**Background**

Makers of etch, deposition and implant tools need a large magnetically levitated turbomolecular pump. It hangs under a process chamber and runs for years on corrosive gas, where bearing oil would spoil wafers. One technician rolls it under the tool and hoists it to the gate valve. A separate controller drives it by cable. We expect to sell 400 a year.

**Goals**

- Pump at least 1,600 L/s of nitrogen with the inlet guarded. A dropped M3 nut must not reach the blades.
- Work against 200 Pa at the outlet, and reach 1e-7 Pa at the inlet.
- Reach full speed within 10 minutes.
- If power or levitation fails, the rotor comes down without its blades touching anything.
- If the rotor jams and stops within 5 ms, the casing stays closed.
- A workshop can replace worn internals without cutting the casing.
- Factory cost of about 9,000 euros.

**Constraints**

- Inlet: JIS B 2290 VG250, Ø350 x 16, bore Ø260, twelve Ø15 holes on Ø320, O-ring groove Ø275 to Ø291.
- Outlet: KF40. Nitrogen purge, supplied at 1 bar: KF10. Water: two Rc1/4 ports.
- Height from floor to inlet: at most 520 mm.
- Everything within a 450 mm circle about the pump's axis, before lines are connected.
- Mass: at most 85 kg.
- Cooling water: 3 L/min, up to 25 °C and 5 bar.
- The inlet is baked at 120 °C with the water running.
- No oil or grease anywhere in the vacuum.

# The design

**What the numbers ask for**

Pumping speed needs blade tips that move nearly as fast as the gas, so I start from 22,020 rpm (2,306 rad/s) and a tip radius of 155 mm: 357 m/s. The rotor and shaft come to about 12 kg, or 118 N to levitate. With an estimated inertia of 0.075 kg m², a jam in 5 ms gives 0.075 x 2,306 / 0.005 = 35 kN m. That load sizes the casing.

**A rotor wider than its inlet**

A rotor as wide as the Ø260 inlet would allow a straight casing. With a hub of radius 66 its first row would sweep 394 cm², against 618 cm² at radius 155. I can't give up a third of the blade area, so the casing widens below a short neck.

**Bearings inside the bell**

Hanging the magnets and motor below the rotor is easier to wire. But the column holding them reaches 342 mm above the floor, and the rotor's skirt ends at 162 mm. Moving the column below the skirt would add 180 mm and make the pump 642 mm high, against 520 allowed. So the rotor is a bell over the column, and the inlet stands at 462 mm.

**Eight rows and a drag stage**

The rows get lower and flatter downward, from 18 mm high at 45° at the root to 6 mm at 20°. Blades alone do little at 200 Pa, so a smooth skirt of radius 115 runs inside eight helical grooves, each 3.5 mm deep. Its gap is 1.0 mm at rest. Speed takes 0.3 and heat 0.2, which leaves 0.5.

The rotor is one piece of 7075-T6. Stacked discs would be easier to mill but add joints at full stress. The skirt's outer surface moves at 265 m/s: 2,810 x 265² = 197 MPa. The drum, which also carries the blades, comes to an estimated 232 MPa, against a yield near 420. That is the cold yield: creep over years at 110 °C, and fatigue at blade roots and bolt holes, must be worked out before release. A forged billet is roughed to a cup before heat treatment, so that the quench reaches its core, then turned and milled on five axes. In the lowest rows the gap at the hub is 16.3 x sin 20° - 1.5 = 4.1 mm, which just admits a 4 mm cutter.

**Stators priced by the row**

Milling all seven stators would suit the gas best, but cost decides. Only the two upper ones, 14 and 12 mm high, are milled from 6061. The other five are stamped from 0.8 mm 5052 sheet with their vanes pressed up. All are halves, because they must slide in between finished rotor rows. Turned spacer rings pinch their rims and set 1.5 mm or more between rows.

**Keeping the rotor on its shaft**

A steel spigot in an aluminium bore is the usual seat. On Ø32, 80 K of warming would open it by 32 x 80 x 12e-6 = 0.03 mm, which is the whole nominal fit. I reverse it: an aluminium pilot sits inside a steel socket, and heat tightens it. Eight M6 bolts go into blind holes, so no gas passes through them from the outlet side.

**Magnets, and what happens without them**

Two radial bearings of eight poles hold four axes. Two pot magnets around a thrust disc hold the fifth. Their gaps are 0.4 mm. After a landing the upper pot must lift across 0.6 mm. With 320 turns at 1.7 A it makes 0.57 T over about 1,970 mm² of pole: some 250 N, twice the weight.

Dry ball bearings catch the rotor after 0.15 mm sideways or 0.2 mm endways, before anything else touches. They have ceramic balls and a dry film, so they need no grease.

The motor is a two-pole magnet ring in a titanium sleeve. The sleeve is shrunk on before the ring is bonded to the shaft, so the magnet starts in compression.

**A casing that clamps the stack**

Turning the casing from one billet would start with 222 kg of stainless steel. Two turned ring flanges and a rolled 8 mm shell, butt-welded from inside, cost far less at 400 a year. I choose 304L because it keeps its strength at a weld, where 6061-T6 does not.

The casing presses the stator stack onto the base. If its flange also met the base, two faces would fight over one height. The flanges therefore stand 1 mm apart, and the O-ring seals radially on a spigot, squeezed from 4 to 3 mm.

**A base that carries heat**

The base holds the column, the wiring room, the exhaust channel and the outlet and purge ports. In 6061 it weighs about 14 kg. In stainless steel it would be about 41 kg and take the pump to about 100 kg, against 85 allowed. Aluminium also carries coil heat to the water.

Drilled water passages would need plugs next to vacuum. Instead, 3/8 inch stainless tube lies in open grooves outside, bedded in heat-conducting epoxy under nine clamps. At an estimated 40 W/K, 900 W puts the base 22.5 K above the water, near 50 °C. The column, at an estimated 68 °C, has a sensor that stops the pump at 80 °C at most.

Nitrogen enters the wiring room through a 0.05 mm orifice, rises along the shaft and leaves under the bell. This keeps process gas off the coils.

**Bought parts**

I buy the touchdown bearings, position sensors, motor magnet, hermetic connectors, O-rings, KF fittings, tube fittings, etched screen mesh and castors. Screws in blind holes inside the vacuum are vented.

**Order of assembly**

1. Weld the casing. Wind the cores, stack them with the sensors, and drop the hot column over them.
2. Shrink the targets and collars onto the shaft and bond the sleeved magnet between them. Join shaft and rotor and balance them as one.
3. Fit the water tubes, legs and castors to the base, then the column. Bring the leads out and solder them to the connectors.
4. Fit the drag stator and lower the rotor in. From below add the thrust disc, lower magnet, nut and sensors, and close the cap.
5. Build the stators and spacers upward. Lower the casing and bolt it down.
6. Fit the screen and ports, then leak-test.

**Check against the brief**

- Pumping speed: to be tested. I estimate 1,800 L/s with the screen.
- Dropped M3 nut: met. The mesh openings are 3.7 mm, and the nut is 5.5 mm across.
- 200 Pa at the outlet and 1e-7 Pa at the inlet: to be tested.
- Run-up: to be tested. 0.075 x 2,306 / 0.4 N m = 7.2 minutes. Full torque at top speed is 922 W, so the controller must ease off near the end.
- Landing: clearances met. Tilt included, the blades drop 0.2 + 155 x 0.3 / 245 = 0.4 mm. With 0.5 of stack error and 0.3 of shaft growth, that takes 1.2 of the 1.5 mm between rows. Sideways they move 0.15 + 62 x 0.3 / 245 = 0.23 of 2 mm. Skirt and magnets keep more room than the touchdown bearings allow. The bearings' life in landings is to be tested.
- Jam: to be tested. The neck under the inlet sees 48 MPa of shear and the seams 24. The twelve M10 casing screws see about 270 MPa of shear, near yield for common stainless screws, and the 1 mm gap adds bending. They are therefore coated alloy steel of class 12.9, which yields in shear near 0.58 x 1,080 = 626 MPa. I won't release the pump until they have held the casing shut in a crash test. Their bending, and the hold of their threads in the aluminium base, must be worked out before that test.
- Replaceable internals: met. The casing unbolts and the stator halves draw out sideways. The lower magnet with its touchdown bearings, and the axial and speed sensors, unplug under the cap. With the nut and thrust disc off, rotor and shaft lift out and uncover the upper touchdown bearing.
- No oil or grease in the vacuum: met. The touchdown bearings run on a dry film.
- Interfaces: met, to the standard sizes. The inlet is Ø350 x 16, bore Ø260, with twelve Ø15 holes on Ø320 and a groove Ø275 to Ø291.
- Height: met, 462 mm. The free inlet O-ring stands 1.5 mm higher.
- Circle: met. The outlet clamp reaches farthest, 199 mm from the axis.
- Mass: met, 73.5 kg. On an uneven floor two castors may carry it all. With both trailing one way, the nearer bears 73.5 x 154.5 / 282 = 40.3 kg, over its 40, so stronger castors must be chosen.
- Cooling and inlet bake: to be tested.
- Years on corrosive gas: not shown. The milled stators, spacers and base are bare aluminium and need a coating to suit the gases.
- Cost: not costed. The pressed stators, welded casing and bedded tubes serve it, but quotes must be summed against the 9,000 euros.

Three weak spots stay open. A levitated rotor loses heat mainly by radiation, an estimated 180 W at 110 °C, so the controller must limit steady gas load. I have yet to ask the buyer what load the tools need. The motor magnet may see 64 MPa of tension when hot at speed, against a strength near 80. That is thin for a brittle ring, so the sleeve's fit must be reworked to lower it. The cores stay tight in the column only to about 84 °C, a few degrees above the trip. The sensor sits at the column's foot, beside the cooled base, so before release I must measure how much hotter the column runs at the upper core. The trip in the controller is then set to 80 °C less that difference.

design.py (build123d, millimetres) builds the pieces and their assembly, and ends with product, the parts list, where each made piece names the folder of its shop programs. Its other words: bodies: what moves as one, the first standing still; joins: how the copies of a body hold; joints: a tree, each at 0 in the pose drawn; order: each copy with the way it comes from, and how far; show: about six seconds of the product at work; yearly: how many are made in a year; spec: the ratings, loads, sizes and flows of such a product; harnesses: wires and cables with their ends, holds and runs, cut to length; tolerances: datums, sizes and fits that matter, by piece. Part 1 of 2:

FILE: design.py
"""Magnetically levitated turbomolecular pump on its transport casters."""
from math import acos, atan2, cos, degrees, hypot, radians, sin, sqrt, tan

from build123d import *


# Heights over the floor
INLET_Z = 462
JOINT_Z = 228
LEG_Z = 41

# Casing; the inlet is JIS B 2290 VG250
INLET_R, INLET_T, BORE_R, NECK_R = 175, 16, 130, 136.5
INLET_CIRCLE, INLET_HOLES, INLET_HOLE_D, LIFT_HOLES = 320, 12, 15, 4
INLET_GROOVE = (137.5, 145.5, -4.5, 0)
NECK_END, SHOULDER_END, BORE_END = -35, -47, -50
SHELL_R = 173
SHELL_IN = 165
WELD_NECK, WELD_BEVEL, WELD_ROOT = 16, 4, 2  # V grooves, filled from inside
JOINT_R, JOINT_T = 196, 16
JOINT_GAP = 1  # the casing clamps the stator stack; this gap takes up the 0.5 by which the stack may be off
JOINT_CIRCLE, JOINT_SCREWS, HOLE_START = 368, 12, 15
WASHER_T = 2.5
ROTOR_WASHER_T, EARTH_WASHER_T, LUG_T = 0.7, 0.5, 0.8

# Inlet screen: it lies on a ledge at the end of the bore, under a snap ring
LEDGE_R, SCREEN_R, FRAME_T, SPOKES, SPOKE_W = 126.5, 129.7, 4, 6, 3
MESH, MESH_WEB, MESH_T = 4, 0.3, 0.3
RING_R, RING_T, RING_GAP = 132, 1.6, 20
RING_Z = BORE_END + FRAME_T + MESH_T

# Base, down from its joint face; angles from +x
BODY_R, BOSS_R = 152, 72
FLANGE_UNDER, BODY_UNDER, BOSS_UNDER, CAP_T = -18, -126, -173, 8
CASING_GROOVE = (162, SHELL_IN, 8, 13)  # in the spigot
CHANNEL_R, CHANNEL_FLOOR = 131, -76  # exhaust channel
ROOM_R, ROOM_FLOOR, WELL_R = 75, -114, 56  # wiring room
CAP_CIRCLE, CAP_SCREWS, CAP_SINK = 133, 6, 4.4
LEG_CIRCLE, LEGS, LEG_START = 282, 4, 45
LEG_AF, LEG_HEX, LEG_STUD = 17, 44, 14
SOCKET_ANGLES, SOCKET_PITCHES = (270, 290), (31.8, 28.6)
SOCKET_Z, SOCKET_FLAT, FLAT_TOP, SOCKET_BORE, SOCKET_T = -96, 147.5, -69, 24, 3
PLATE_ANGLE, PLATE_FLAT, PLATE_Z, PLATE_SIZE, PLATE_PITCH, PLATE_T = 318, 149, -97.5, 56, 47, 1
PORT_ANGLE, PORT_Z, PORT_FLAT, PORT_LENGTH = 350, -83, 146, 39
PORT_R, PORT_T, PORT_CIRCLE, PORT_BORE = 38, 8, 65, 42
PURGE_ANGLE, PURGE_FLAT, PURGE_LENGTH = 100, 149, 30
PURGE_R, PURGE_T, PURGE_CIRCLE, PURGE_BORE, PURGE_DEPTH = 24, 5, 38, 10, 24
PORT_SPIGOT = 5
RIM_HOLES, RIM_HOLE_Z = (0, 120, 240), -10
KF40, KF10 = (27.5, 20.6), (15, 6.1)  # ISO 2861: radii of rim and recess
KF_WEB, KF_BOLT = 3.9, 6.3

# Cooling water, 3/8 inch tube
TUBE_D, TUBE_WALL, BEND_R, BED_R = 9.53, 1, 20, 4.9
WATER_ANGLE, DROP_OUT, DROP_SIDE = 225, 165, 22
UNION_Z, UNION_STOP, LOOP_LOW, RISE_FOOT, RISE_HEAD = 157, 5, 52, 104, 84
LOOP_R, ELBOW_REACH, ELBOW_DROP = 80, 22.4, -8.7
RUN_R, FLANGE_RUN = 162.5, 158
DROP_R, DROP_ANGLE = hypot(DROP_OUT, DROP_SIDE), degrees(atan2(DROP_SIDE, DROP_OUT))
RUN_LAG = degrees(acos(RUN_R / DROP_R))
LOOP_LAND = degrees(atan2(DROP_SIDE, RISE_HEAD) + acos(LOOP_R / hypot(RISE_HEAD, DROP_SIDE)))
SUNK = BED_R - TUBE_D / 2
CLAMP_REACH, CLAMP_T, CLAMP_W, CLAMP_SINK = 10, 7.5, 12, 4
FLANGE_CLAMPS, LOOP_CLAMPS = (5, 85, 145, 185, 265, 305), (45, 150, 300)

# Blade rows from the inlet down: height, blades, hub radius, root angle, tip angle, root thickness
ROWS = [(18, 18, 66, 45, 30, 3), (14, 26, 84, 40, 27, 2.5), (11, 32, 104, 35, 25, 2), (9, 36, 104, 28, 22, 2)] + 4 * [(6, 40, 104, 20, 20, 1.5)]
# Milled stators: height, blades in a half, blade angle, bore radius, corner radius
STATORS = [(14, 13, 35, 68, 4), (12, 14, 30, 86, 4)]
ROTOR_TOP, TIP_R, ROW_GAP = 396, 155, 1.5
STATOR_R, STATOR_RIM, STATOR_HUB, STATOR_BLADE = 161.7, 3, 5, 1.5
SHEET_STAGES, SHEET_T, SHEET_H, SHEET_IN = 5, 0.8, 6, 106  # pressed stators
VANES, VANE_R, VANE_W, VANE_L, VANE_RISE, SLIT = 21, 132.5, 44, 13.5, 24, 1
VANE_BEND = radians(VANE_RISE) * 1.38 * SHEET_T
SPLIT = 0.1  # each half stops short of the middle
SPACER_IN, SPACER_R, LIP_R, LIP_H = 157, 164.5, 162, 3
STACK_TOP = 401
SKIRT_R, SKIRT_GAP = 115, 1  # speed takes 0.3 of the gap and heat 0.2
DRAG_UNDER, DRAG_T, DRAG_R, DRAG_CIRCLE, DRAG_SCREWS, DRAG_FLANGE = -66, 10, 147, 279, 6, 6
DRAG_STARTS, DRAG_LEAD, DRAG_WIDTH, DRAG_DEPTH = 8, 176, 15, 3.5

# Spindle, heights over the floor
SEAT_Z, WEB_T, BOLT_CIRCLE, ROTOR_BOLTS, BOLT_DEPTH, HEAD_R, HEAD_T = 364, 20, 59, 8, 13, 37, 16
PILOT_R, PILOT_H, PILOT_FIT, VENT_D = 16, 12, 0.015, 2.5  # speed takes 0.003 of the fit, and 80 K add 0.015
COLUMN_TOP, COLUMN_R, COLUMN_T, COLUMN_CIRCLE, COLUMN_SCREWS = 342, 65, 10, 168, 6
RETAINER_T, RETAINER_CIRCLE, YOKE_CIRCLE, STACK_CIRCLE = 4, 93, 120, 92
CORE_R, POLE_R, TARGET_R, SHAFT_R, STUB_R = 55, 24.4, 24, 17, 9
SENSOR_H, RADIAL_H, MOTOR_H, SHORT_GAP, LONG_GAP, OVERHANG = 10, 28, 32, 10, 22, 2
POLES, POLE_W, POLE_ROOT, COIL_BUILD, SLOTS, END_TURNS = 8, 12, 41, 4.8, 12, 12
LINER, BOBBIN_WALL, BOBBIN_H = 0.2, 1, 14  # the cores' slots and ends are lined with fused epoxy
LEAD_SIDE, LEAD_R, LEAD_HOLES, LEAD_HOLE_D, EARTH_ANGLE = 280, 47.5, (-18, -6, 6, 18), 5, 70
CORE_FIT, KEY_DEPTH, KEY_WIDTH, MAGNET_R, SLEEVE_FIT = 0.05, 2, 5.4, 22.5, 0.05
YOKE_R, UPPER_YOKE_H, LOWER_YOKE_H, YOKE_FLANGE, POT = 50.5, 20, 26, 8, (24, 35.5, 15)
STEP_R, STEP_H, STEP_PLAY, STUB_PLAY, COIL_R = 41, 3, 0.01, 0.005, 35
DISC_T, NUT_H, HOLDER_T, HOLDER_FLOOR, PROBE_Z = 8, 16.5, 4, -22.7, -12
CUP_R, LEAD_SLOT, LEAD_SLOT_ANGLE, GUARD_ANGLE = 26, 8, 40, -70
MAGNET_GAP, RADIAL_PLAY, END_PLAY, SHRINK = 0.4, 0.15, 0.2, 0.02
UPPER_BEARING, LOWER_BEARING = (25, 40, 16), (12.5, 18.5, 7)  # sizes 6010 and 71805: radii and width
BEARING_FIT, BEARING_PROUD = 0.015, 0.2  # the upper one sits in an N7 seat, and its retainer clamps it
RELIEF_R, RELIEF_W, RELIEF_RAMP = 0.6, 2.5, 1.5
SHIM_RADII, SHIM_T = (16.5, 18.3), 0.5
LOWER_SEAT = 2 * (LOWER_BEARING[2] + SHIM_T)

# Casters
WHEEL_R, TRAIL, CASTER_HALF = 20, 13.5, 20
CASTER_HEADINGS = (315, 90, 180, 221)

# Heights that follow
COLUMN_Z = JOINT_Z + CHANNEL_FLOOR
UPPER_SENSOR_Z = COLUMN_TOP - 20 - SENSOR_H
UPPER_CORE_Z = UPPER_SENSOR_Z - SHORT_GAP - RADIAL_H
MOTOR_Z = UPPER_CORE_Z - LONG_GAP - MOTOR_H
LOWER_CORE_Z = MOTOR_Z - LONG_GAP - RADIAL_H
LOWER_SENSOR_Z = LOWER_CORE_Z - SHORT_GAP - SENSOR_H
JOURNAL_Z = UPPER_SENSOR_Z + SENSOR_H + OVERHANG
FOOT_Z = LOWER_SENSOR_Z - 14
DISC_Z = FOOT_Z - UPPER_YOKE_H - MAGNET_GAP
LOWER_YOKE_Z = DISC_Z - DISC_T - MAGNET_GAP
HOLDER_Z = LOWER_YOKE_Z - LOWER_YOKE_H
NUT_Z = HOLDER_Z + SHIM_T - END_PLAY
LANDING_Z = HOLDER_Z + LOWER_SEAT - SHIM_T + END_PLAY
RETAINER_Z = COLUMN_TOP + BEARING_PROUD
YOKE_SPACER_H = DISC_T + 2 * (MAGNET_GAP + STEP_H)
STATOR_HEIGHTS = [s[0] for s in STATORS] + SHEET_STAGES * [SHEET_H]
ROW_TOPS = [ROTOR_TOP - sum(r[0] + s + 2 * ROW_GAP for r, s in zip(ROWS[:k], STATOR_HEIGHTS)) for k in range(len(ROWS))]
STATOR_ZS = [top + ROW_GAP for top in ROW_TOPS[1:]]
RIMS = [(STACK_TOP, 0), *zip(STATOR_ZS, len(STATORS) * [STATOR_RIM] + SHEET_STAGES * [SHEET_T])]
SPACER_ZS = [z + t for z, t in RIMS[1:]]
SHELL_Z = JOINT_Z + JOINT_GAP + JOINT_T + WELD_NECK
SHELL_H = STACK_TOP - WELD_NECK - SHELL_Z
LEG_H = JOINT_Z + BODY_UNDER - LEG_Z

UP = (Align.CENTER, Align.CENTER, Align.MIN)
FLIP = Rot(180, 0, 0)


def polar(r, angle, z=0):
    return Vector(r * cos(radians(angle)), r * sin(radians(angle)), z)


def radial(r, angle, z):
    """A place on the side of the pump, with its z pointing outward and its y up."""
    return Plane(polar(r, angle, z), polar(1, angle + 90), polar(1, angle)).location


def circle(d, n, z=0, start=0):
    return [Pos(polar(d / 2, start + k * 360 / n, z)) for k in range(n)]


def square(pitch, z=0):
    return circle(pitch * sqrt(2), 4, z, 45)


def under(places):
    return [place * FLIP for place in places]


def turned(*points, mode=Mode.ADD):
    """Revolves an outline of (radius, z) or (radius, z, fillet) about z."""
    with BuildSketch(Plane.XZ) as outline:
        Polygon(*[p[:2] for p in points], align=None)
        for r, z, radius in (p for p in points if len(p) == 3):
            fillet(outline.vertices().sort_by_distance((r, z, 0))[0], radius)
    revolve(outline.sketch, Axis.Z, mode=mode)


def band(r0, r1, z0, z1, mode=Mode.ADD):
    turned((r0, z0), (r1, z0), (r1, z1), (r0, z1), mode=mode)


def drill(places, d, depth):
    """Holes that run down the -z of each place."""
    with Locations(*places):
        Cylinder(d / 2, depth, align=(Align.CENTER, Align.CENTER, Align.MAX), mode=Mode.SUBTRACT)


def ring(r0, r1, height):
    with BuildPart() as piece:
        band(r0, r1, 0, height)
    return piece.part


SOCKETS = [radial(SOCKET_FLAT, angle, SOCKET_Z) for angle in SOCKET_ANGLES]
CONTACTS = [place for k in (3, 2, 1) for place in circle(6.6 * k, 6 * k)] + [Pos()]
MOTOR_PINS = circle(12, 6) + [Pos()]
PLATE = radial(PLATE_FLAT, PLATE_ANGLE, PLATE_Z)
PORT = radial(PORT_FLAT, PORT_ANGLE, PORT_Z)
PURGE = radial(PURGE_FLAT, PURGE_ANGLE, SOCKET_Z)
CLAMPS = [Rot(Z=a) * Pos(RUN_R + CLAMP_REACH, 0, FLANGE_UNDER) * Rot(Y=180) for a in FLANGE_CLAMPS]
CLAMPS += [Rot(Z=a) * Pos(LOOP_R + CLAMP_REACH, 0, BODY_UNDER) * Rot(Y=180) for a in LOOP_CLAMPS]
# Slots where the tubes run straight out of their beds
BED_ENDS = [(LOOP_R + 1, BODY_UNDER, LOOP_LAND, -1), (RUN_R, FLANGE_UNDER, DROP_ANGLE + RUN_LAG, -1), (RUN_R, FLANGE_UNDER, DROP_ANGLE + FLANGE_RUN - RUN_LAG, 1)]
RUN_OUTS = [Rot(Z=WATER_ANGLE + side * a) * Pos(r, side * way * 14, z) for r, z, a, way in BED_ENDS for side in (1, -1)]
RUN_OUT = (12, 40, 5.5)
# Tapped holes of the base: places, thread, drilled depth
BASE_TAPS = {
    "casing": (circle(JOINT_CIRCLE, JOINT_SCREWS, 0, HOLE_START), 10, -FLANGE_UNDER),
    "drag": (circle(DRAG_CIRCLE, DRAG_SCREWS), 5, 16),
    "column": (circle(COLUMN_CIRCLE, COLUMN_SCREWS, CHANNEL_FLOOR, LEAD_SIDE + 30), 6, 15),
    "legs": (under(circle(LEG_CIRCLE, LEGS, BODY_UNDER, LEG_START)), 8, 20),
    "cap": (under(circle(CAP_CIRCLE, CAP_SCREWS, BOSS_UNDER)), 4, 12),
    "clamps": (CLAMPS, 4, 10),
    "earth": ([Pos(polar(130, 75, BODY_UNDER)) * FLIP], 4, 14),  # for the user's earth lead
    "sockets": ([s * p for s, pitch in zip(SOCKETS, SOCKET_PITCHES) for p in square(pitch)], 3, 8),
    "rim": ([radial(JOINT_R, a, RIM_HOLE_Z) for a in RIM_HOLES], 4, 10),
    "plate": ([PLATE * p for p in square(PLATE_PITCH)], 3, 10),
    "port": ([PORT * p for p in circle(PORT_CIRCLE, 4, 0, 45)], 5, 12),
    "purge": ([PURGE * p for p in circle(PURGE_CIRCLE, 4, 0, 45)], 4, 11),
}
# Side bores of the base: place, bore, depth, O-ring seat and its depth
BASE_BORES = [(s, SOCKET_BORE, 76, 29.4, 1.5) for s in SOCKETS] + [(PORT, PORT_BORE, 52, 50, 2.3), (PURGE, PURGE_BORE, 76, 15.4, 1.5)]
KEY_HOLES = [radial(COLUMN_R, 180, z + h / 2 - COLUMN_Z) for z, h in ((UPPER_CORE_Z, RADIAL_H), (MOTOR_Z, MOTOR_H), (LOWER_CORE_Z, RADIAL_H))]
EARTH_HOLE = radial(COLUMN_R, EARTH_ANGLE, FOOT_Z + 6 - COLUMN_Z)
VENTS = [radial(HEAD_R, 180 / ROTOR_BOLTS + a, -PILOT_H - 1) for a in (0, 180)]
BASE_FLATS = [(SOCKET_FLAT, a) for a in SOCKET_ANGLES] + [(PLATE_FLAT, PLATE_ANGLE)]
BASE_SPOTS = [(PORT, PORT_R + 1), (PURGE, PURGE_R + 1)]


def seam(z, way):
    """A wall's end, bevelled for a butt weld from inside; way points into the wall"""
    return (SHELL_R, z), (SHELL_R - WELD_ROOT, z), (SHELL_IN, z + way * WELD_BEVEL)


def make_inlet_flange():
    seat = STACK_TOP - INLET_Z
    with BuildPart() as piece:
        turned((BORE_R, 0), (INLET_R - 0.8, 0), (INLET_R, -0.8), (INLET_R, 0.8 - INLET_T), (INLET_R - 0.8, -INLET_T),
               (NECK_R, -INLET_T, 2), (NECK_R, NECK_END), (SHELL_R, SHOULDER_END), *seam(seat - WELD_NECK, 1),
               (SHELL_IN, seat), (TIP_R, seat), (TIP_R, seat + 2), (LEDGE_R, BORE_END - 2), (LEDGE_R, BORE_END), (BORE_R, BORE_END))
        band(*INLET_GROOVE, mode=Mode.SUBTRACT)
        band(BORE_R, RING_R, RING_Z, RING_Z + RING_T + 0.2, Mode.SUBTRACT)
        drill(circle(INLET_CIRCLE, INLET_HOLES, 0, HOLE_START), INLET_HOLE_D, INLET_T)
        drill(circle(INLET_CIRCLE, LIFT_HOLES), 10, INLET_T)  # M10 for eye bolts
    return piece.part


def make_shell():
    with BuildPart() as piece:
        turned(*seam(0, 1)[::-1], *seam(SHELL_H, -1))
    return piece.part


def make_casing_flange():
    with BuildPart() as piece:
        turned((SHELL_IN, 3), (SHELL_IN + 1.2, 0), (JOINT_R - 0.5, 0), (JOINT_R, 0.5), (JOINT_R, JOINT_T - 1), (JOINT_R - 1, JOINT_T),
               (SHELL_R, JOINT_T, 1.5), *seam(JOINT_T + WELD_NECK, -1))
        drill(circle(JOINT_CIRCLE, JOINT_SCREWS, JOINT_T, HOLE_START), 11, JOINT_T)
    return piece.part


def base_blank():
    top = STATOR_ZS[-1] - JOINT_Z
    with BuildPart() as piece:
        turned((CHANNEL_R, 0), (JOINT_R - 0.5, 0), (JOINT_R, -0.5), (JOINT_R, FLANGE_UNDER + 0.5), (JOINT_R - 0.5, FLANGE_UNDER),
               (BODY_R, FLANGE_UNDER), (BODY_R, BODY_UNDER + 0.5), (BODY_R - 0.5, BODY_UNDER), (BOSS_R, BODY_UNDER, 2),
               (BOSS_R, BOSS_UNDER), (WELL_R, BOSS_UNDER), (WELL_R, ROOM_FLOOR - ROOM_R + WELL_R), (ROOM_R, ROOM_FLOOR),
               (ROOM_R, CHANNEL_FLOOR), (CHANNEL_R, CHANNEL_FLOOR, 3))
        # The spigot centres and seals the casing, and carries the stator stack
        turned((SPACER_IN, 0), (SHELL_IN - 0.06, 0), (SHELL_IN - 0.06, top - LIP_H - 2), (SPACER_R, top - LIP_H), (LIP_R, top - LIP_H), (LIP_R, top), (SPACER_IN, top))
        band(*CASING_GROOVE, mode=Mode.SUBTRACT)
        for r, z in ((RUN_R, FLANGE_UNDER), (LOOP_R, BODY_UNDER)):  # beds of the water tubes
            with Locations((0, 0, z)):
                Torus(r, BED_R, mode=Mode.SUBTRACT)
    return piece.part


def make_base():
    with BuildPart() as piece:
        add(base_blank())
        with Locations(*[radial(r, angle, FLAT_TOP) for r, angle in BASE_FLATS]):
            Box(90, 60, 10, align=(Align.CENTER, Align.MAX, Align.MIN), mode=Mode.SUBTRACT)
        with BuildSketch(*RUN_OUTS):
            RectangleRounded(*RUN_OUT[:2], 5)
        extrude(amount=RUN_OUT[2], mode=Mode.SUBTRACT)
        for place, r in BASE_SPOTS:
            drill([place * FLIP], 2 * r, 10)
        for place, d, depth, seat, seat_depth in BASE_BORES:
            drill([place], d, depth)
            drill([place], seat, seat_depth)
        for places, thread, depth in BASE_TAPS.values():
            drill(places, thread, depth)
    return piece.part


def make_bottom_cap():
    with BuildPart() as piece:
        turned((0, 0), (BOSS_R - 0.5, 0), (BOSS_R, -0.5), (BOSS_R, 0.5 - CAP_T), (BOSS_R - 0.5, -CAP_T), (0, -CAP_T))
        band(58.5, 62.5, -2.3, 0, Mode.SUBTRACT)  # O-ring groove
        holes = under(circle(CAP_CIRCLE, CAP_SCREWS, -CAP_T))
        drill(holes, 4.5, CAP_T)
        drill(holes, 7.5, CAP_SINK)
    return piece.part


def kf_port(foot_r, foot_t, spigot_r, bore_r, tube_r, rim_r, recess_r, length, bolts, hole):
    """A stub with an ISO 2861 clamp flange at one end and a screwed foot at the other."""
    back = length - 3 - (rim_r - tube_r) * tan(radians(15))
    with BuildPart() as piece:
        turned((bore_r, -PORT_SPIGOT), (spigot_r - 0.05, -PORT_SPIGOT), (spigot_r - 0.05, 0), (foot_r, 0), (foot_r, foot_t - 0.5), (foot_r - 0.5, foot_t),
               (tube_r, foot_t), (tube_r, back), (rim_r, length - 3), (rim_r, length), (recess_r, length),
               (recess_r, length - 2.5), (bore_r, length - 2.5))
        drill(circle(bolts, 4, foot_t, 45), hole, foot_t)
    return piece.part


def make_foreline_port():
    return kf_port(PORT_R, PORT_T, PORT_BORE / 2, 19, 21.5, *KF40, PORT_LENGTH, PORT_CIRCLE, 5.5)


def make_purge_port():
    """Its inner end is tapped M5 for the orifice"""
    with BuildPart() as piece:
        add(kf_port(PURGE_R, PURGE_T, PURGE_BORE / 2, 2.5, 7, *KF10, PURGE_LENGTH, PURGE_CIRCLE, 4.5))
        drill([Pos(Z=PURGE_LENGTH)], 7, PURGE_DEPTH)
    return piece.part


def make_side_plate():
    with BuildPart() as piece:
        with BuildSketch():
            RectangleRounded(PLATE_SIZE, PLATE_SIZE, 1.5)
        extrude(amount=PLATE_T)
        drill(square(PLATE_PITCH, PLATE_T), 3.4, PLATE_T)
    return piece.part


def make_leg():
    tip = LEG_H + LEG_STUD
    with BuildPart() as piece:
        with BuildSketch():
            RegularPolygon(LEG_AF / 2, 6, major_radius=False)
        extrude(amount=tip)
        turned((0, 0), (8, 0), (10, 1), (10, LEG_HEX - 1), (8, LEG_HEX), (8, LEG_H), (3.1, LEG_H), (3.1, LEG_H + 2.5),
               (4, LEG_H + 2.5), (4, tip - 1), (3, tip), (0, tip), mode=Mode.INTERSECT)
        drill([FLIP], 8, 20)  # M8 for the caster's stem
    return piece.part


def tube(path):
    with BuildPart() as piece:
        with BuildSketch(Plane(path @ 0, z_dir=path % 0)):
            Circle(TUBE_D / 2)
            Circle(TUBE_D / 2 - TUBE_WALL, mode=Mode.SUBTRACT)
        sweep(path=path)
    return piece.part


def round_the_bed(leave, way, corner, land):
    """Bends a rising tube into its bed, takes it round, and mirrors the rest."""
    flat = corner + (land - corner).normalized() * (corner - leave).length
    TangentArc(leave, flat, tangent=way)
    Line(flat, land)
    mirror(about=Plane.XZ)
    TangentArc(land, (land.X, -land.Y, land.Z), tangent=land - flat)


def loop_path():
    """Down from one union, in and up to the base, round its boss and back; z = 0 at the unions' middle."""
    bed, low = JOINT_Z + BODY_UNDER + SUNK - UNION_Z, LOOP_LOW - UNION_Z
    foot, corner, land = Vector(RISE_FOOT, DROP_SIDE, low), Vector(RISE_HEAD, DROP_SIDE, bed), polar(LOOP_R, LOOP_LAND, bed)
    rise = (corner - foot).normalized()
    leave = corner - rise * BEND_R * tan(radians(rise.get_angle(land - corner) / 2))
    with BuildLine() as path:
        FilletPolyline((DROP_OUT, DROP_SIDE, -UNION_STOP), (DROP_OUT, DROP_SIDE, low), foot, leave, radius=BEND_R)
        round_the_bed(leave, rise, corner, land)
    return path.wire()


def flange_path():
    """Up from a union, along the underside of the base flange and down to an elbow"""
    bed = JOINT_Z + FLANGE_UNDER + SUNK - UNION_Z
    end, leave, corner = (polar(DROP_R, FLANGE_RUN / 2, z) for z in (UNION_STOP, bed - BEND_R, bed))
    with BuildLine() as path:
        Line(end, leave)
        round_the_bed(leave, (0, 0, 1), corner, polar(RUN_R, FLANGE_RUN / 2 - RUN_LAG, bed))
    return path.wire()


def make_cooling_loop():
    return tube(loop_path())


def make_flange_tube():
    return tube(flange_path())


def blade(height, root, tip):
    """One blade along x between two sections (radius, angle, thickness); a positive angle rises toward +y."""
    with BuildPart() as piece:
        for r, angle, thickness in (root, tip):
            lean, half = height / 2 / tan(radians(angle)), thickness / 2 / abs(sin(radians(angle)))
            with BuildSketch(Plane.YZ.offset(r)):
                Polygon((-lean - half, 0), (half - lean, 0), (lean + half, height), (lean - half, height), align=None)
        loft(ruled=True)
    return piece.part


def rotor_bell():
    """Pilot, hub, drum and skirt; z = 0 on the shaft's head, which is shrunk over the pilot"""
    top, flare, hem = ROTOR_TOP - SEAT_Z, ROW_TOPS[-1] - 9 - SEAT_Z, JOINT_Z + DRAG_UNDER - SEAT_Z
    steps = [(row[2], z - SEAT_Z) for above, below, z in zip(ROWS, ROWS[1:3], ROW_TOPS[1:]) for row in (above, below)]
    with BuildPart() as piece:
        turned((PILOT_R + PILOT_FIT, 0, 1), (PILOT_R + PILOT_FIT, 1.5 - PILOT_H), (PILOT_R - 0.5, -PILOT_H), (0, -PILOT_H),
               (0, WEB_T), (40, WEB_T, 3), (40, top), (ROWS[0][2], top), *steps, (ROWS[-1][2], flare), (SKIRT_R, flare - 6),
               (SKIRT_R, hem), (SKIRT_R - 7, hem), (SKIRT_R - 7, flare - 14, 6), (88, flare - 2, 6), (88, -64), (72, -40), (60, -20), (40, 0))
    return piece.part


def make_rotor():
    blades = []
    for (height, count, hub, root, tip, thickness), top in zip(ROWS, ROW_TOPS):
        one = blade(height, (hub - 2, -root, thickness), (TIP_R + 1, -tip, 1.5)) & ring(0, TIP_R, height)
        blades += PolarLocations(0, count) * (Pos(Z=top - height - SEAT_Z) * one)
    with BuildPart() as piece:
        add(rotor_bell())
        drill(circle(BOLT_CIRCLE, ROTOR_BOLTS, WEB_T), 6.6, WEB_T)
        add(blades)
    return piece.part


def stator_ring(stage):
    height, _, _, bore_r, _ = STATORS[stage]
    with BuildPart() as piece:
        band(bore_r, SPACER_IN - 0.3, 0, height)
        band(bore_r, STATOR_R, 0, STATOR_RIM)
    return piece.part


def stator_gaps(stage):
    """The slanted slots between the blades: their planes, and their corners in those planes."""
    height, count, angle, bore_r, _ = STATORS[stage]
    planes = [Plane(Rot(Z=(k + 0.5) * 180 / count) * Pos(Z=height / 2) * Rot(X=angle - 90)) for k in range(count)]
    side = [(r, r * tan(radians(90 / count)) * sin(radians(angle)) - STATOR_BLADE / 2) for r in (bore_r + STATOR_HUB, TIP_R - 3)]
    return planes, [(r, -half) for r, half in side] + side[::-1]


def milled_stator(stage):
    """Half a stator disc: blades between an inner and an outer half ring"""
    planes, corners = stator_gaps(stage)
    with BuildPart() as piece:
        add(stator_ring(stage))
        split(bisect_by=Plane.ZX.offset(SPLIT))
        with BuildSketch(*planes) as gap:
            Polygon(*corners, align=None)
            fillet(gap.vertices(), STATORS[stage][4])
        extrude(amount=35, both=True, mode=Mode.SUBTRACT)
    return piece.part


def make_first_stator():
    return milled_stator(0)


def make_second_stator():
    return milled_stator(1)


def make_sheet_stator():
    """Half a disc of sheet; each vane is slit free on three sides and pressed up"""
    with BuildPart() as vane:
        with BuildSketch(Plane.YZ):
            with BuildLine():
                root = JernArc((-VANE_L / 2, SHEET_T), (1, 0), SHEET_T, VANE_RISE)
                PolarLine(root @ 1, VANE_L - SLIT - VANE_BEND, VANE_RISE)
                offset(amount=SHEET_T, side=Side.RIGHT)
            make_face()
        extrude(amount=VANE_W / 2 - SLIT, both=True)
    with BuildPart() as piece:
        band(SHEET_IN, STATOR_R, 0, SHEET_T)
        split(bisect_by=Plane.ZX.offset(SPLIT))
        with PolarLocations(VANE_R, VANES, 90 / VANES, 180):
            Box(VANE_W, VANE_L, SHEET_T, align=UP, mode=Mode.SUBTRACT)
            add(vane.part)
    return piece.part


def spacer(level):
    """Pinches the rim under it; its lip goes round that rim and nests on the next ring"""
    height, lip = RIMS[level][0] - SPACER_ZS[level], 0.3 - LIP_H - RIMS[level + 1][1]
    with BuildPart() as piece:
        turned((SPACER_IN, 0), (LIP_R + 0.05, 0), (LIP_R + 0.05, lip), (SPACER_R, lip), (SPACER_R, height - LIP_H),
               (LIP_R, height - LIP_H), (LIP_R, height), (SPACER_IN, height))
    return piece.part


def make_first_spacer():
    return spacer(0)


def make_second_spacer():
    return spacer(1)


def make_third_spacer():
    return spacer(2)


def make_fourth_spacer():
    return spacer(3)


def make_lower_spacer():
    return spacer(4)


def make_screen_frame():
    with BuildPart() as piece:
        with BuildSketch():
            Circle(SCREEN_R)
            Circle(LEDGE_R, mode=Mode.SUBTRACT)
            with PolarLocations(0, SPOKES // 2, angular_range=180):
                Rectangle(SCREEN_R + LEDGE_R, SPOKE_W)
        extrude(amount=FRAME_T)
    return piece.part


def make_screen_mesh():
    """The sector between two spokes"""
    cells = [polar(i * MESH, 0) + polar(j * MESH, 60) for i in range(1, 32) for j in range(1, 32)]
    with BuildPart() as piece:
        with BuildSketch():
            with BuildLine():
                rim = CenterArc((0, 0), SCREEN_R, 0, 360 / SPOKES)
                Polyline(rim @ 1, (0, 0), rim @ 0)
            make_face()
            with Locations([cell for cell in cells if cell.length < LEDGE_R - 1]):
                RegularPolygon((MESH - MESH_WEB) / 2, 6, major_radius=False, rotation=30, mode=Mode.SUBTRACT)
        extrude(amount=MESH_T, clean=False)
    return piece.part


def make_screen_ring():
    middle = (LEDGE_R + RING_R) / 2
    with BuildPart() as piece:
        band(LEDGE_R, RING_R, 0, RING_T)
        with Locations((0, -middle)):
            Box(RING_GAP, 10, RING_T, align=UP, mode=Mode.SUBTRACT)
        drill([polar(middle - 1, 270 + a, RING_T) for a in (-6, 6)], 2, RING_T)
    return piece.part


def drag_blank():
    with BuildPart() as piece:
        turned((SKIRT_R + SKIRT_GAP, DRAG_UNDER), (CHANNEL_R - 1, DRAG_UNDER), (CHANNEL_R - 0.05, DRAG_UNDER + 2), (CHANNEL_R - 0.05, 0),
               (DRAG_R, 0), (DRAG_R, DRAG_FLANGE), (CHANNEL_R, DRAG_FLANGE), (CHANNEL_R, DRAG_T), (SKIRT_R + SKIRT_GAP, DRAG_T))
    return piece.part


def make_drag_stator():
    bore, start = SKIRT_R + SKIRT_GAP, DRAG_UNDER - DRAG_WIDTH - 1
    with BuildPart() as groove:
        with BuildLine():
            Helix(DRAG_LEAD, DRAG_T + 1 - start, bore, center=(0, 0, start))
        with BuildSketch(Plane.XZ), Locations((bore - 1, start)):
            Rectangle(DRAG_DEPTH + 1, DRAG_WIDTH, align=Align.MIN)
        sweep(is_frenet=True)
    with BuildPart() as piece:
        add(drag_blank())
        with PolarLocations(0, DRAG_STARTS):
            add(groove.part, mode=Mode.SUBTRACT)
        drill(circle(DRAG_CIRCLE, DRAG_SCREWS, DRAG_FLANGE), 5.5, DRAG_FLANGE)
    return piece.part


def make_column():
    top, foot, roof = (z - COLUMN_Z for z in (COLUMN_TOP, FOOT_Z, UPPER_SENSOR_Z + SENSOR_H))
    seat_r, seat = UPPER_BEARING[1] - BEARING_FIT, UPPER_BEARING[2] - BEARING_PROUD
    with BuildPart() as piece:
        turned((CORE_R, foot), (COLUMN_R, foot), (COLUMN_R, -4), (ROOM_R - 0.08, -4), (ROOM_R - 0.08, 0), (92, 0), (92, COLUMN_T),
               (COLUMN_R, COLUMN_T, 3), (COLUMN_R, top - 22), (54, top), (seat_r, top), (seat_r, top - seat), (36, top - seat), (36, roof), (CORE_R, roof))
        with Locations((CORE_R, 0, foot)):  # window for the leads
            Box(30, 50, 11, align=UP, mode=Mode.SUBTRACT)
        drill(circle(COLUMN_CIRCLE, COLUMN_SCREWS, COLUMN_T, 30), 6.6, COLUMN_T)
        drill(circle(RETAINER_CIRCLE, 4, top, 45), 4, 12)
        drill(under(circle(YOKE_CIRCLE, 4, foot, 45)), 4, 12)
        drill(KEY_HOLES, 5, 12)
        drill([EARTH_HOLE], 4, 12)
    return piece.part


def make_bearing_retainer():
    with BuildPart() as piece:
        band(35, 52, 0, RETAINER_T)
        drill(circle(RETAINER_CIRCLE, 4, RETAINER_T, 45), 4.5, RETAINER_T)
    return piece.part


def make_short_sleeve():
    return ring(CORE_R - 2.5, CORE_R - 0.05, SHORT_GAP)


def make_long_sleeve():
    return ring(CORE_R - 2.5, CORE_R - 0.05, LONG_GAP)


def core_disc():
    """A set screw in the keyway holds the core against turning"""
    with BuildSketch() as disc:
        Circle(CORE_R + CORE_FIT)
        with Locations((-CORE_R, 0)):
            Rectangle(2 * KEY_DEPTH, KEY_WIDTH, mode=Mode.SUBTRACT)
    return disc.sketch


def make_radial_core():
    """Eight poles, in pairs that make four magnets"""
    with BuildPart() as piece:
        with BuildSketch():
            add(core_disc())
            Circle(POLE_ROOT, mode=Mode.SUBTRACT)
            with PolarLocations(32, POLES, 180 / POLES):
                Rectangle(22, POLE_W)
            Circle(POLE_R, mode=Mode.SUBTRACT)
        extrude(amount=RADIAL_H)
        drill([polar(LEAD_R, a, RADIAL_H) for a in LEAD_HOLES], LEAD_HOLE_D, RADIAL_H)
    return piece.part


def make_radial_winding():
    """A coil on each pole, and the laced rings of their links and tails"""
    with BuildPart() as coil:
        with BuildSketch(Plane.YZ.offset(27)), Locations((0, RADIAL_H / 2)):
            RectangleRounded(POLE_W + 2 * COIL_BUILD, RADIAL_H + 2 * COIL_BUILD, COIL_BUILD)
            Rectangle(POLE_W + 2 * LINER, RADIAL_H + 2 * LINER, mode=Mode.SUBTRACT)
        extrude(amount=11.5)
    with BuildPart() as piece:
        for z in (-6, RADIAL_H + 1):
            band(35, 38, z, z + 5)
        with PolarLocations(0, POLES, 180 / POLES):
            add(coil.part)
    return piece.part


def motor_slots(liner=0):
    with BuildSketch() as slots:
        with PolarLocations(0, SLOTS):
            Polygon((27, -4.2), (39, -7.4), (39, 7.4), (27, 4.2), align=None)
        fillet(slots.vertices(), 1.5)
        if liner:
            offset(amount=-liner)
    return slots.sketch


def make_motor_core():
    with BuildPart() as piece:
        with BuildSketch():
            add(core_disc())
            Circle(TARGET_R + 1, mode=Mode.SUBTRACT)
            add(motor_slots(), mode=Mode.SUBTRACT)
            with PolarLocations(26, SLOTS):
                Rectangle(4, 2.2, mode=Mode.SUBTRACT)
        extrude(amount=MOTOR_H)
        drill([polar(LEAD_R, a, MOTOR_H) for a in LEAD_HOLES], LEAD_HOLE_D, MOTOR_H)
    return piece.part


def make_motor_winding():
    with BuildPart() as piece:
        for z in (-END_TURNS, MOTOR_H + 1):
            turned((26.5, z, 0.4), (40.5, z, 0.4), (40.5, z + END_TURNS - 1, 0.4), (26.5, z + END_TURNS - 1, 0.4))
        extrude(Pos(Z=-2) * motor_slots(LINER), MOTOR_H + 4)
    return piece.part


def relief(r, z):
    """A rounded undercut at a shoulder, where the grinding wheel runs out"""
    return (r - RELIEF_R, z, RELIEF_R), (r - RELIEF_R, z - RELIEF_W + RELIEF_RAMP), (r, z - RELIEF_W)


def make_shaft():
    """The bolt holes are blind, so that no gas passes from the foreline side to the inlet"""
    journal, seat, disc, nut = (z - SEAT_Z for z in (JOURNAL_Z, LOWER_SENSOR_Z - OVERHANG, DISC_Z, NUT_Z))
    journal_r, stub_r, end, floor = UPPER_BEARING[0] - RADIAL_PLAY, STUB_R - STUB_PLAY, nut - NUT_H + 0.5, -PILOT_H - 3
    with BuildPart() as piece:
        turned((0, floor - 2), (8, floor - 2), (8, floor), (PILOT_R, floor), (PILOT_R, -1), (PILOT_R + 1, 0),
               (HEAD_R, 0), (HEAD_R, -HEAD_T), (26, -HEAD_T), (journal_r, -HEAD_T - 2),
               (journal_r, journal), *relief(SHAFT_R + SHRINK, journal), (SHAFT_R + SHRINK, seat), (16, seat - 3), (16, disc), *relief(stub_r, disc),
               (stub_r, nut + 4), (6.8, nut + 4), (6.8, nut + 1), (8, nut + 1), (8, end + 1.2), (6.8, end), (0, end))
        drill(circle(BOLT_CIRCLE, ROTOR_BOLTS), 6, BOLT_DEPTH)
        drill(VENTS, VENT_D, 23)
    return piece.part


def make_bearing_target():
    return ring(SHAFT_R, TARGET_R, RADIAL_H + 2 * OVERHANG)


def make_sensor_target():
    return ring(SHAFT_R, TARGET_R, SENSOR_H + 2 * OVERHANG)


def make_short_collar():
    return ring(SHAFT_R, TARGET_R - 0.5, SHORT_GAP - 2 * OVERHANG)


def make_long_collar():
    return ring(SHAFT_R, TARGET_R - 0.5, LONG_GAP - 2 * OVERHANG)


def make_motor_magnet():
    return ring(SHAFT_R + 0.05, MAGNET_R, MOTOR_H + 2 * OVERHANG)


def make_magnet_sleeve():
    return ring(MAGNET_R - SLEEVE_FIT, TARGET_R, MOTOR_H + 2 * OVERHANG)


def make_thrust_disc():
    """Its hub is the lower touchdown journal; z = 0 at the shaft's shoulder"""
    shoulder, end = LANDING_Z - DISC_Z, NUT_Z - DISC_Z
    journal_r = LOWER_BEARING[0] - RADIAL_PLAY
    with BuildPart() as piece:
        turned((STUB_R, 0), (40, 0), (40, -DISC_T), (15.5, -DISC_T), (14.4, -DISC_T - 2), (14.4, shoulder),
               *relief(journal_r, shoulder), (journal_r, end), (STUB_R, end))
    return piece.part


def make_shaft_nut():
    """M16 x 1.5, tightened by run-up and by a landing; its face is the axial target and its flats give two pulses a turn"""
    with BuildPart() as piece:
        band(8, 14.4, -NUT_H, 0)
        with Locations((0, 0, -NUT_H)), PolarLocations(15, 2):
            Box(6, 20, 8, align=UP, mode=Mode.SUBTRACT)
    return piece.part


def make_upper_yoke():  # z = 0 at the pole faces
    flange, top = UPPER_YOKE_H - YOKE_FLANGE, UPPER_YOKE_H
    with BuildPart() as piece:
        turned((SHAFT_R, 0), (STEP_R - STEP_PLAY, 0), (STEP_R - STEP_PLAY, STEP_H), (YOKE_R, STEP_H), (YOKE_R, flange), (COLUMN_R, flange),
               (COLUMN_R, top), (CORE_R + SHRINK, top), (CORE_R + SHRINK, top + STEP_H), (SHAFT_R, top + STEP_H))
        band(POT[0], POT[1], 0, POT[2], Mode.SUBTRACT)
        drill(circle(YOKE_CIRCLE, 4, top, 45), 4.5, YOKE_FLANGE)
        drill(under(circle(STACK_CIRCLE, 4, STEP_H, 45)), 4, 12)
        drill([radial(YOKE_R, 0, POT[2] / 2)], 5, 17)
    return piece.part


def make_lower_yoke():  # z = 0 at the pole faces
    with BuildPart() as piece:
        band(SHIM_RADII[0], YOKE_R, -LOWER_YOKE_H, 0)
        band(STEP_R - STEP_PLAY, YOKE_R, -STEP_H, 0, Mode.SUBTRACT)
        band(0, LOWER_BEARING[1], -LOWER_YOKE_H, LOWER_SEAT - LOWER_YOKE_H, Mode.SUBTRACT)
        band(POT[0], POT[1], -POT[2], 0, Mode.SUBTRACT)
        drill(circle(STACK_CIRCLE, 4, 0, 45), 4.5, LOWER_YOKE_H)
        drill([radial(YOKE_R, 0, -POT[2] / 2)], 5, 17)
    return piece.part


def make_bearing_shim():
    """Ground to suit: the upper one centres the disc's travel between the poles, the lower one stands 0.02 proud and preloads the pair"""
    return ring(*SHIM_RADII, SHIM_T)


def make_axial_bobbin():
    with BuildPart() as piece:
        band(POT[0] + 0.1, POT[1] - 0.1, 0, BOBBIN_H)
        band(POT[0] + 0.1 + BOBBIN_WALL, POT[1], BOBBIN_WALL, BOBBIN_H - BOBBIN_WALL, Mode.SUBTRACT)
    return piece.part


def make_axial_coil():
    return ring(POT[0] + 0.1 + BOBBIN_WALL, COIL_R, BOBBIN_H - 2 * BOBBIN_WALL)


def make_yoke_spacer():
    """Sets both magnet gaps; its one ground bore centres the two yokes on each other"""
    with BuildPart() as piece:
        band(STEP_R, YOKE_R, 0, YOKE_SPACER_H)
        drill(circle(STACK_CIRCLE, 4, YOKE_SPACER_H, 45), 4.5, YOKE_SPACER_H)
    return piece.part


def make_sensor_holder():
    """Clamps the lower bearings; the axial sensor's leads slide down the open slot"""
    with BuildPart() as piece:
        turned((16.5, 0), (YOKE_R, 0), (YOKE_R, -HOLDER_T), (CUP_R, -HOLDER_T), (CUP_R, HOLDER_FLOOR - 2), (0, HOLDER_FLOOR - 2), (0, HOLDER_FLOOR), (16.5, HOLDER_FLOOR))
        with BuildSketch():
            SlotCenterPoint(polar(CUP_R / 2, LEAD_SLOT_ANGLE), polar(CUP_R, LEAD_SLOT_ANGLE), LEAD_SLOT)
        extrude(amount=HOLDER_FLOOR, mode=Mode.SUBTRACT)
        drill(circle(STACK_CIRCLE, 4, 0, 45), 4.5, HOLDER_T)
        drill([radial(CUP_R, 0, PROBE_Z)], 5, 11)
    return piece.part


def make_radial_sensor():
    with BuildPart() as piece:
        band(POLE_R + 0.1, CORE_R + CORE_FIT, 0, SENSOR_H)
        with Locations((CORE_R - 5, 0, 0)):
            Box(26, 42, SENSOR_H, align=UP, mode=Mode.SUBTRACT)
    return piece.part


def make_axial_sensor():
    return ring(0, 16.45, 6)


def make_speed_sensor():
    return ring(0, 2.47, 12)


def socket_screw(d, length, vent=0):
    head, key = {4: (7, 3), 5: (8.5, 4), 6: (10, 5), 10: (16, 8)}[d]
    with BuildPart() as piece:
        turned((vent, -length), (d / 2 - 0.5, -length), (d / 2, 0.5 - length), (d / 2, 0), (head / 2, 0), (head / 2, 0.9 * d), (head / 2 - 0.1 * d, d), (vent, d))
        with BuildSketch(Plane.XY.offset(d)):
            RegularPolygon(key / 2, 6, major_radius=False)
        extrude(amount=-0.55 * d, mode=Mode.SUBTRACT)
    return piece.part


def make_thermistor():
    with BuildPart() as piece:
        Box(8, 4, 2)
    return piece.part


def make_set_screw():
    with BuildPart() as piece:
        turned((0, -12), (1.9, -12), (2.5, -11.4), (2.5, 0), (0, 0))
        with BuildSketch():
            RegularPolygon(1.25, 6, major_radius=False)
        extrude(amount=-3, mode=Mode.SUBTRACT)
    return piece.part


def make_pan_screw():
    with BuildPart() as piece:
        turned((0, -8), (1.5, -8), (1.5, 0), (2.8, 0), (2.8, 1.3), (1.6, 2.4), (0, 2.4))
        with Locations((0, 0, 1)), PolarLocations(0, 2, angular_range=180):
            Box(3, 0.7, 2, align=UP, mode=Mode.SUBTRACT)
    return piece.part


def o_ring(bore, cord):
    with BuildPart() as piece:
        Torus((bore + cord) / 2, cord / 2)
    return piece.part


def receptacle(size, pitch, *barrel):
    with BuildPart() as piece:
        with BuildSketch():
            RectangleRounded(size, size, 4)
        extrude(amount=SOCKET_T)
        band(0, SOCKET_BORE / 2 - 0.1, -5, 0)
        turned(*barrel)
        drill(square(pitch, SOCKET_T), 3.4, SOCKET_T)
    return piece.part


def make_bearing_connector():
    return receptacle(39, SOCKET_PITCHES[0], (14.5, SOCKET_T), (16, SOCKET_T), (16, 13), (15.5, 13.5), (14.5, 13.5))


def make_connector_insert():
    with BuildPart() as piece:
        band(0, 14.5, SOCKET_T, 12.5)
        drill([contact * Pos(Z=12.5) for contact in CONTACTS], 1.2, 5)
    return piece.part


def make_motor_connector():
    with BuildPart() as piece:
        add(receptacle(36, SOCKET_PITCHES[1], (0, SOCKET_T), (16, SOCKET_T), (16, 5), (12.7, 7), (12.7, 26), (12.2, 26.5), (11.2, 26.5), (11.2, 13), (0, 13)))
        with Locations(*[pin * Pos(Z=13) for pin in MOTOR_PINS]):
            Cylinder(0.8, 10, align=UP)
    return piece.part


def centring_ring(recess_r, seal_r):
    with BuildPart() as piece:
        band(recess_r - 1.1, recess_r - 0.1, -KF_WEB / 2 - 2, KF_WEB / 2 + 2)
        band(recess_r - 1.1, seal_r, -KF_WEB / 2, KF_WEB / 2)
    return piece.part


def blank_flange(rim_r, recess_r):
    with BuildPart() as piece:
        turned((0, 2.5), (recess_r, 2.5), (recess_r, 0), (rim_r, 0), (rim_r, 3), (rim_r - 2 / tan(radians(15)), 5), (0, 5))
    return piece.part


def clamp_half(rim_r):
    bore, groove, outer = rim_r - 3.5, rim_r + 2, rim_r + 11.5
    root, mouth = (KF_WEB / 2 + 3 + (rim_r - r) * tan(radians(15)) for r in (groove, bore))
    with BuildPart() as piece:
        turned((bore, -8.5), (outer, -8.5, 2), (outer, 8.5, 2), (bore, 8.5), (bore, mouth), (groove, root), (groove, -root), (bore, -mouth))
        split(bisect_by=Plane.ZX.offset(0.4))
        with Locations((-outer, 26, 0)):
            Box(18.4, 40, 9, mode=Mode.SUBTRACT)
        drill([Pos(-rim_r - KF_BOLT, 0, 0) * Rot(X=90)], 4.5, 7)
        drill([Pos(rim_r + KF_BOLT, 0, 0) * Rot(X=90)], 4, 12)
    return piece.part


def hexagon(af, z0, z1):
    with BuildPart() as piece:
        with BuildSketch(Plane.XY.offset(z0)):
            RegularPolygon(af / 2, 6, major_radius=False)
        extrude(amount=z1 - z0)
        turned((0, z0), (af / 2 - 1, z0), (af / 2 + 2, z0 + 2), (af / 2 + 2, z1 - 2), (af / 2 - 1, z1), (0, z1), mode=Mode.INTERSECT)
    return piece.part

def make_tube_union():
    with BuildPart() as piece:
        band(0, 7, -22.5, 22.5)
        add([hexagon(17.5, -21, -7), hexagon(16, -3.5, 3.5), hexagon(17.5, 7, 21)])
        drill([Pos(Z=22.5), Pos(Z=-22.5) * FLIP], TUBE_D, 22.5 - UNION_STOP)
        Hole(3.6)
    return piece.part


def make_water_elbow():  # Rc1/4 port
    with BuildPart() as piece:
        with Locations((-10, 0, ELBOW_DROP)):
            Box(ELBOW_REACH + 10, 20, 20, align=(Align.MIN, Align.CENTER, Align.CENTER))
        band(0, 7, 0, 22.5)
        add(hexagon(17.5, 7, 21))
        drill([Pos(Z=22.5)], TUBE_D, 22.5 - UNION_STOP)
        drill([Pos(Z=22.5)], 7.2, 35)
        drill([radial(ELBOW_REACH, 0, ELBOW_DROP)], 13.16, 11)
        drill([radial(ELBOW_REACH, 0, ELBOW_DROP)], 7, ELBOW_REACH)
    return piece.part


def make_tube_clamp():
    """Stands on its heel, so that the screw draws its toe onto the tube"""
    toe = TUBE_D / 2 - SUNK
    with BuildPart() as piece:
        with BuildSketch(Plane.XZ):
            Polygon((-6.5, 0), (-4, 0), (-4, 0.5), (5, 0.5), (5, toe), (14, toe), (14, CLAMP_T), (-6.5, CLAMP_T), align=None)
        extrude(amount=CLAMP_W / 2, both=True)
        drill([Pos(Z=CLAMP_T)], 4.5, CLAMP_T)
        drill([Pos(Z=CLAMP_T)], 7.5, CLAMP_SINK)
    return piece.part


def make_caster_stem():
    with BuildPart() as piece:
        band(0, 4, -24, 12)
        band(0, 5, -22, -20)
        add(hexagon(13, -4.2, 0))
    return piece.part


def make_caster_body():
    """z = 0 on the floor under the stem; the wheels trail toward +x."""
    with BuildPart() as piece:
        with Locations(Pos(TRAIL, 0, WHEEL_R) * Rot(X=90)):
            Cylinder(WHEEL_R - 3, 16)
            Cylinder(WHEEL_R, 16, arc_size=110, align=(Align.NONE, Align.NONE, Align.CENTER))
            Cylinder(3.05, 16, mode=Mode.SUBTRACT)
        band(0, 7.8, 12, LEG_Z - 4.2)
        turned((0, 16.9), (4.05, 16.9), (4.05, 18.9), (5.1, 18.9), (5.1, 21.1), (4.05, 21.1), (4.05, LEG_Z - 4.2), (8.5, LEG_Z - 4.2), (8.5, LEG_Z), (0, LEG_Z), mode=Mode.SUBTRACT)
    return piece.part


def make_caster_wheel():
    with BuildPart() as piece:
        turned((3, 8.3), (WHEEL_R, 8.3, 1), (WHEEL_R, CASTER_HALF, 4), (12.5, CASTER_HALF), (12.5, CASTER_HALF - 2), (3, CASTER_HALF - 2))
    return piece.part


def make_caster_axle():
    with BuildPart() as piece:
        turned((0, 0), (3, 0), (3, CASTER_HALF - 2), (12.5, CASTER_HALF - 2), (12.5, CASTER_HALF + 1, 1), (0, CASTER_HALF + 1))
        mirror(about=Plane.XY)
    return piece.part


BASE = Pos(Z=JOINT_Z)
KF_JOINT = BASE * PORT * Pos(Z=PORT_LENGTH + KF_WEB / 2)
PURGE_JOINT = BASE * PURGE * Pos(Z=PURGE_LENGTH + KF_WEB / 2)
CLAMP_HALVES = [KF_JOINT * Rot(Z=a) for a in (-20, 160)]
PURGE_HALVES = [PURGE_JOINT * Rot(Z=a) for a in (90, 270)]
BOBBIN_ZS = (FOOT_Z - UPPER_YOKE_H + POT[2] - BOBBIN_H, LOWER_YOKE_Z - POT[2])
LEG_PLACES = circle(LEG_CIRCLE, LEGS, 0, LEG_START)
CASTERS = [place * Rot(Z=heading) for place, heading in zip(LEG_PLACES, CASTER_HEADINGS)]
AXLES = [caster * Pos(TRAIL, 0, WHEEL_R) * Rot(X=90) for caster in CASTERS]
UNION_ANGLES = [WATER_ANGLE + side * DROP_ANGLE for side in (1, -1)]
ELBOW_ANGLES = [WATER_ANGLE + side * (DROP_ANGLE + FLANGE_RUN) for side in (1, -1)]


def spindle(z):
    """A place on the axis, turned so that the leads face the connectors."""
    return Pos(Z=z) * Rot(Z=LEAD_SIDE)


def screwed(holes, grip):
    return [BASE * place * Pos(Z=grip) for place in BASE_TAPS[holes][0]]


def clamp_screws(rim_r, places):
    return [half * Pos(-rim_r - KF_BOLT, 6, 0) * Rot(X=-90) for half in places]


def copies(piece, places):
    return [place * piece for place in places]


def levels(*heights):
    return [Pos(Z=z) for z in heights]


def halves(*stages):
    return [Pos(Z=STATOR_ZS[k]) * Rot(Z=90 * (k % 2) + a) for k in stages for a in (0, 180)]


EARTHS = [spindle(COLUMN_Z) * EARTH_HOLE, *screwed("earth", 0)]

if __name__ == "__main__":
    assembly = Compound(children=[
        BASE * make_base(),  # Base-1
        Pos(Z=INLET_Z) * make_inlet_flange(),  # Inlet flange-1
        Pos(Z=SHELL_Z) * make_shell(),  # Shell-1
        BASE * Pos(Z=JOINT_GAP) * make_casing_flange(),  # Casing flange-1
        Pos(Z=INLET_Z + INLET_GROOVE[2] + 3) * o_ring(272, 6),  # Inlet O-ring-1
        BASE * Pos(Z=sum(CASING_GROOVE[2:]) / 2) * o_ring(323, 4),  # Casing O-ring-1
        *copies(ring(5.1, 9.2, WASHER_T), screwed("casing", JOINT_GAP + JOINT_T)),  # Lock washer
        *copies(socket_screw(10, 35), screwed("casing", JOINT_GAP + JOINT_T + WASHER_T)),  # Casing screw
        Pos(Z=SEAT_Z) * make_rotor(),  # Rotor-1
        *copies(ring(3.2, 5, ROTOR_WASHER_T), circle(BOLT_CIRCLE, ROTOR_BOLTS, SEAT_Z + WEB_T)),  # Rotor washer
        *copies(socket_screw(6, 30, 0.7), circle(BOLT_CIRCLE, ROTOR_BOLTS, SEAT_Z + WEB_T + ROTOR_WASHER_T)),  # Rotor bolt
        *copies(make_first_stator(), halves(0)),  # First stator
        *copies(make_second_stator(), halves(1)),  # Second stator
        *copies(make_sheet_stator(), halves(2, 3, 4, 5, 6)),  # Sheet stator
        Pos(Z=SPACER_ZS[0]) * make_first_spacer(),  # First spacer-1
        Pos(Z=SPACER_ZS[1]) * make_second_spacer(),  # Second spacer-1
        Pos(Z=SPACER_ZS[2]) * make_third_spacer(),  # Third spacer-1
        Pos(Z=SPACER_ZS[3]) * make_fourth_spacer(),  # Fourth spacer-1
        *copies(make_lower_spacer(), levels(*SPACER_ZS[4:])),  # Lower spacer
        Pos(Z=INLET_Z + BORE_END) * make_screen_frame(),  # Screen frame-1
        *copies(make_screen_mesh(), [Pos(Z=INLET_Z + BORE_END + FRAME_T) * Rot(Z=k * 360 / SPOKES) for k in range(SPOKES)]),  # Screen mesh
        Pos(Z=INLET_Z + RING_Z) * make_screen_ring(),  # Screen ring-1
        BASE * make_drag_stator(),  # Drag stator-1
        *copies(socket_screw(5, 16, 0.6), screwed("drag", DRAG_FLANGE)),  # Drag screw
        spindle(COLUMN_Z) * make_column(),  # Column-1
        *copies(socket_screw(6, 20, 0.7), screwed("column", COLUMN_T)),  # Column screw
        Pos(Z=RETAINER_Z - UPPER_BEARING[2]) * ring(*UPPER_BEARING),  # Upper touchdown bearing-1
        spindle(RETAINER_Z) * make_bearing_retainer(),  # Bearing retainer-1
        *copies(socket_screw(4, 12, 0.5), circle(RETAINER_CIRCLE, 4, RETAINER_Z + RETAINER_T, LEAD_SIDE + 45)),  # Retainer screw
        *copies(make_radial_sensor(), map(spindle, (UPPER_SENSOR_Z, LOWER_SENSOR_Z))),  # Radial sensor
        *copies(make_short_sleeve(), levels(UPPER_CORE_Z + RADIAL_H, LOWER_SENSOR_Z + SENSOR_H)),  # Short sleeve
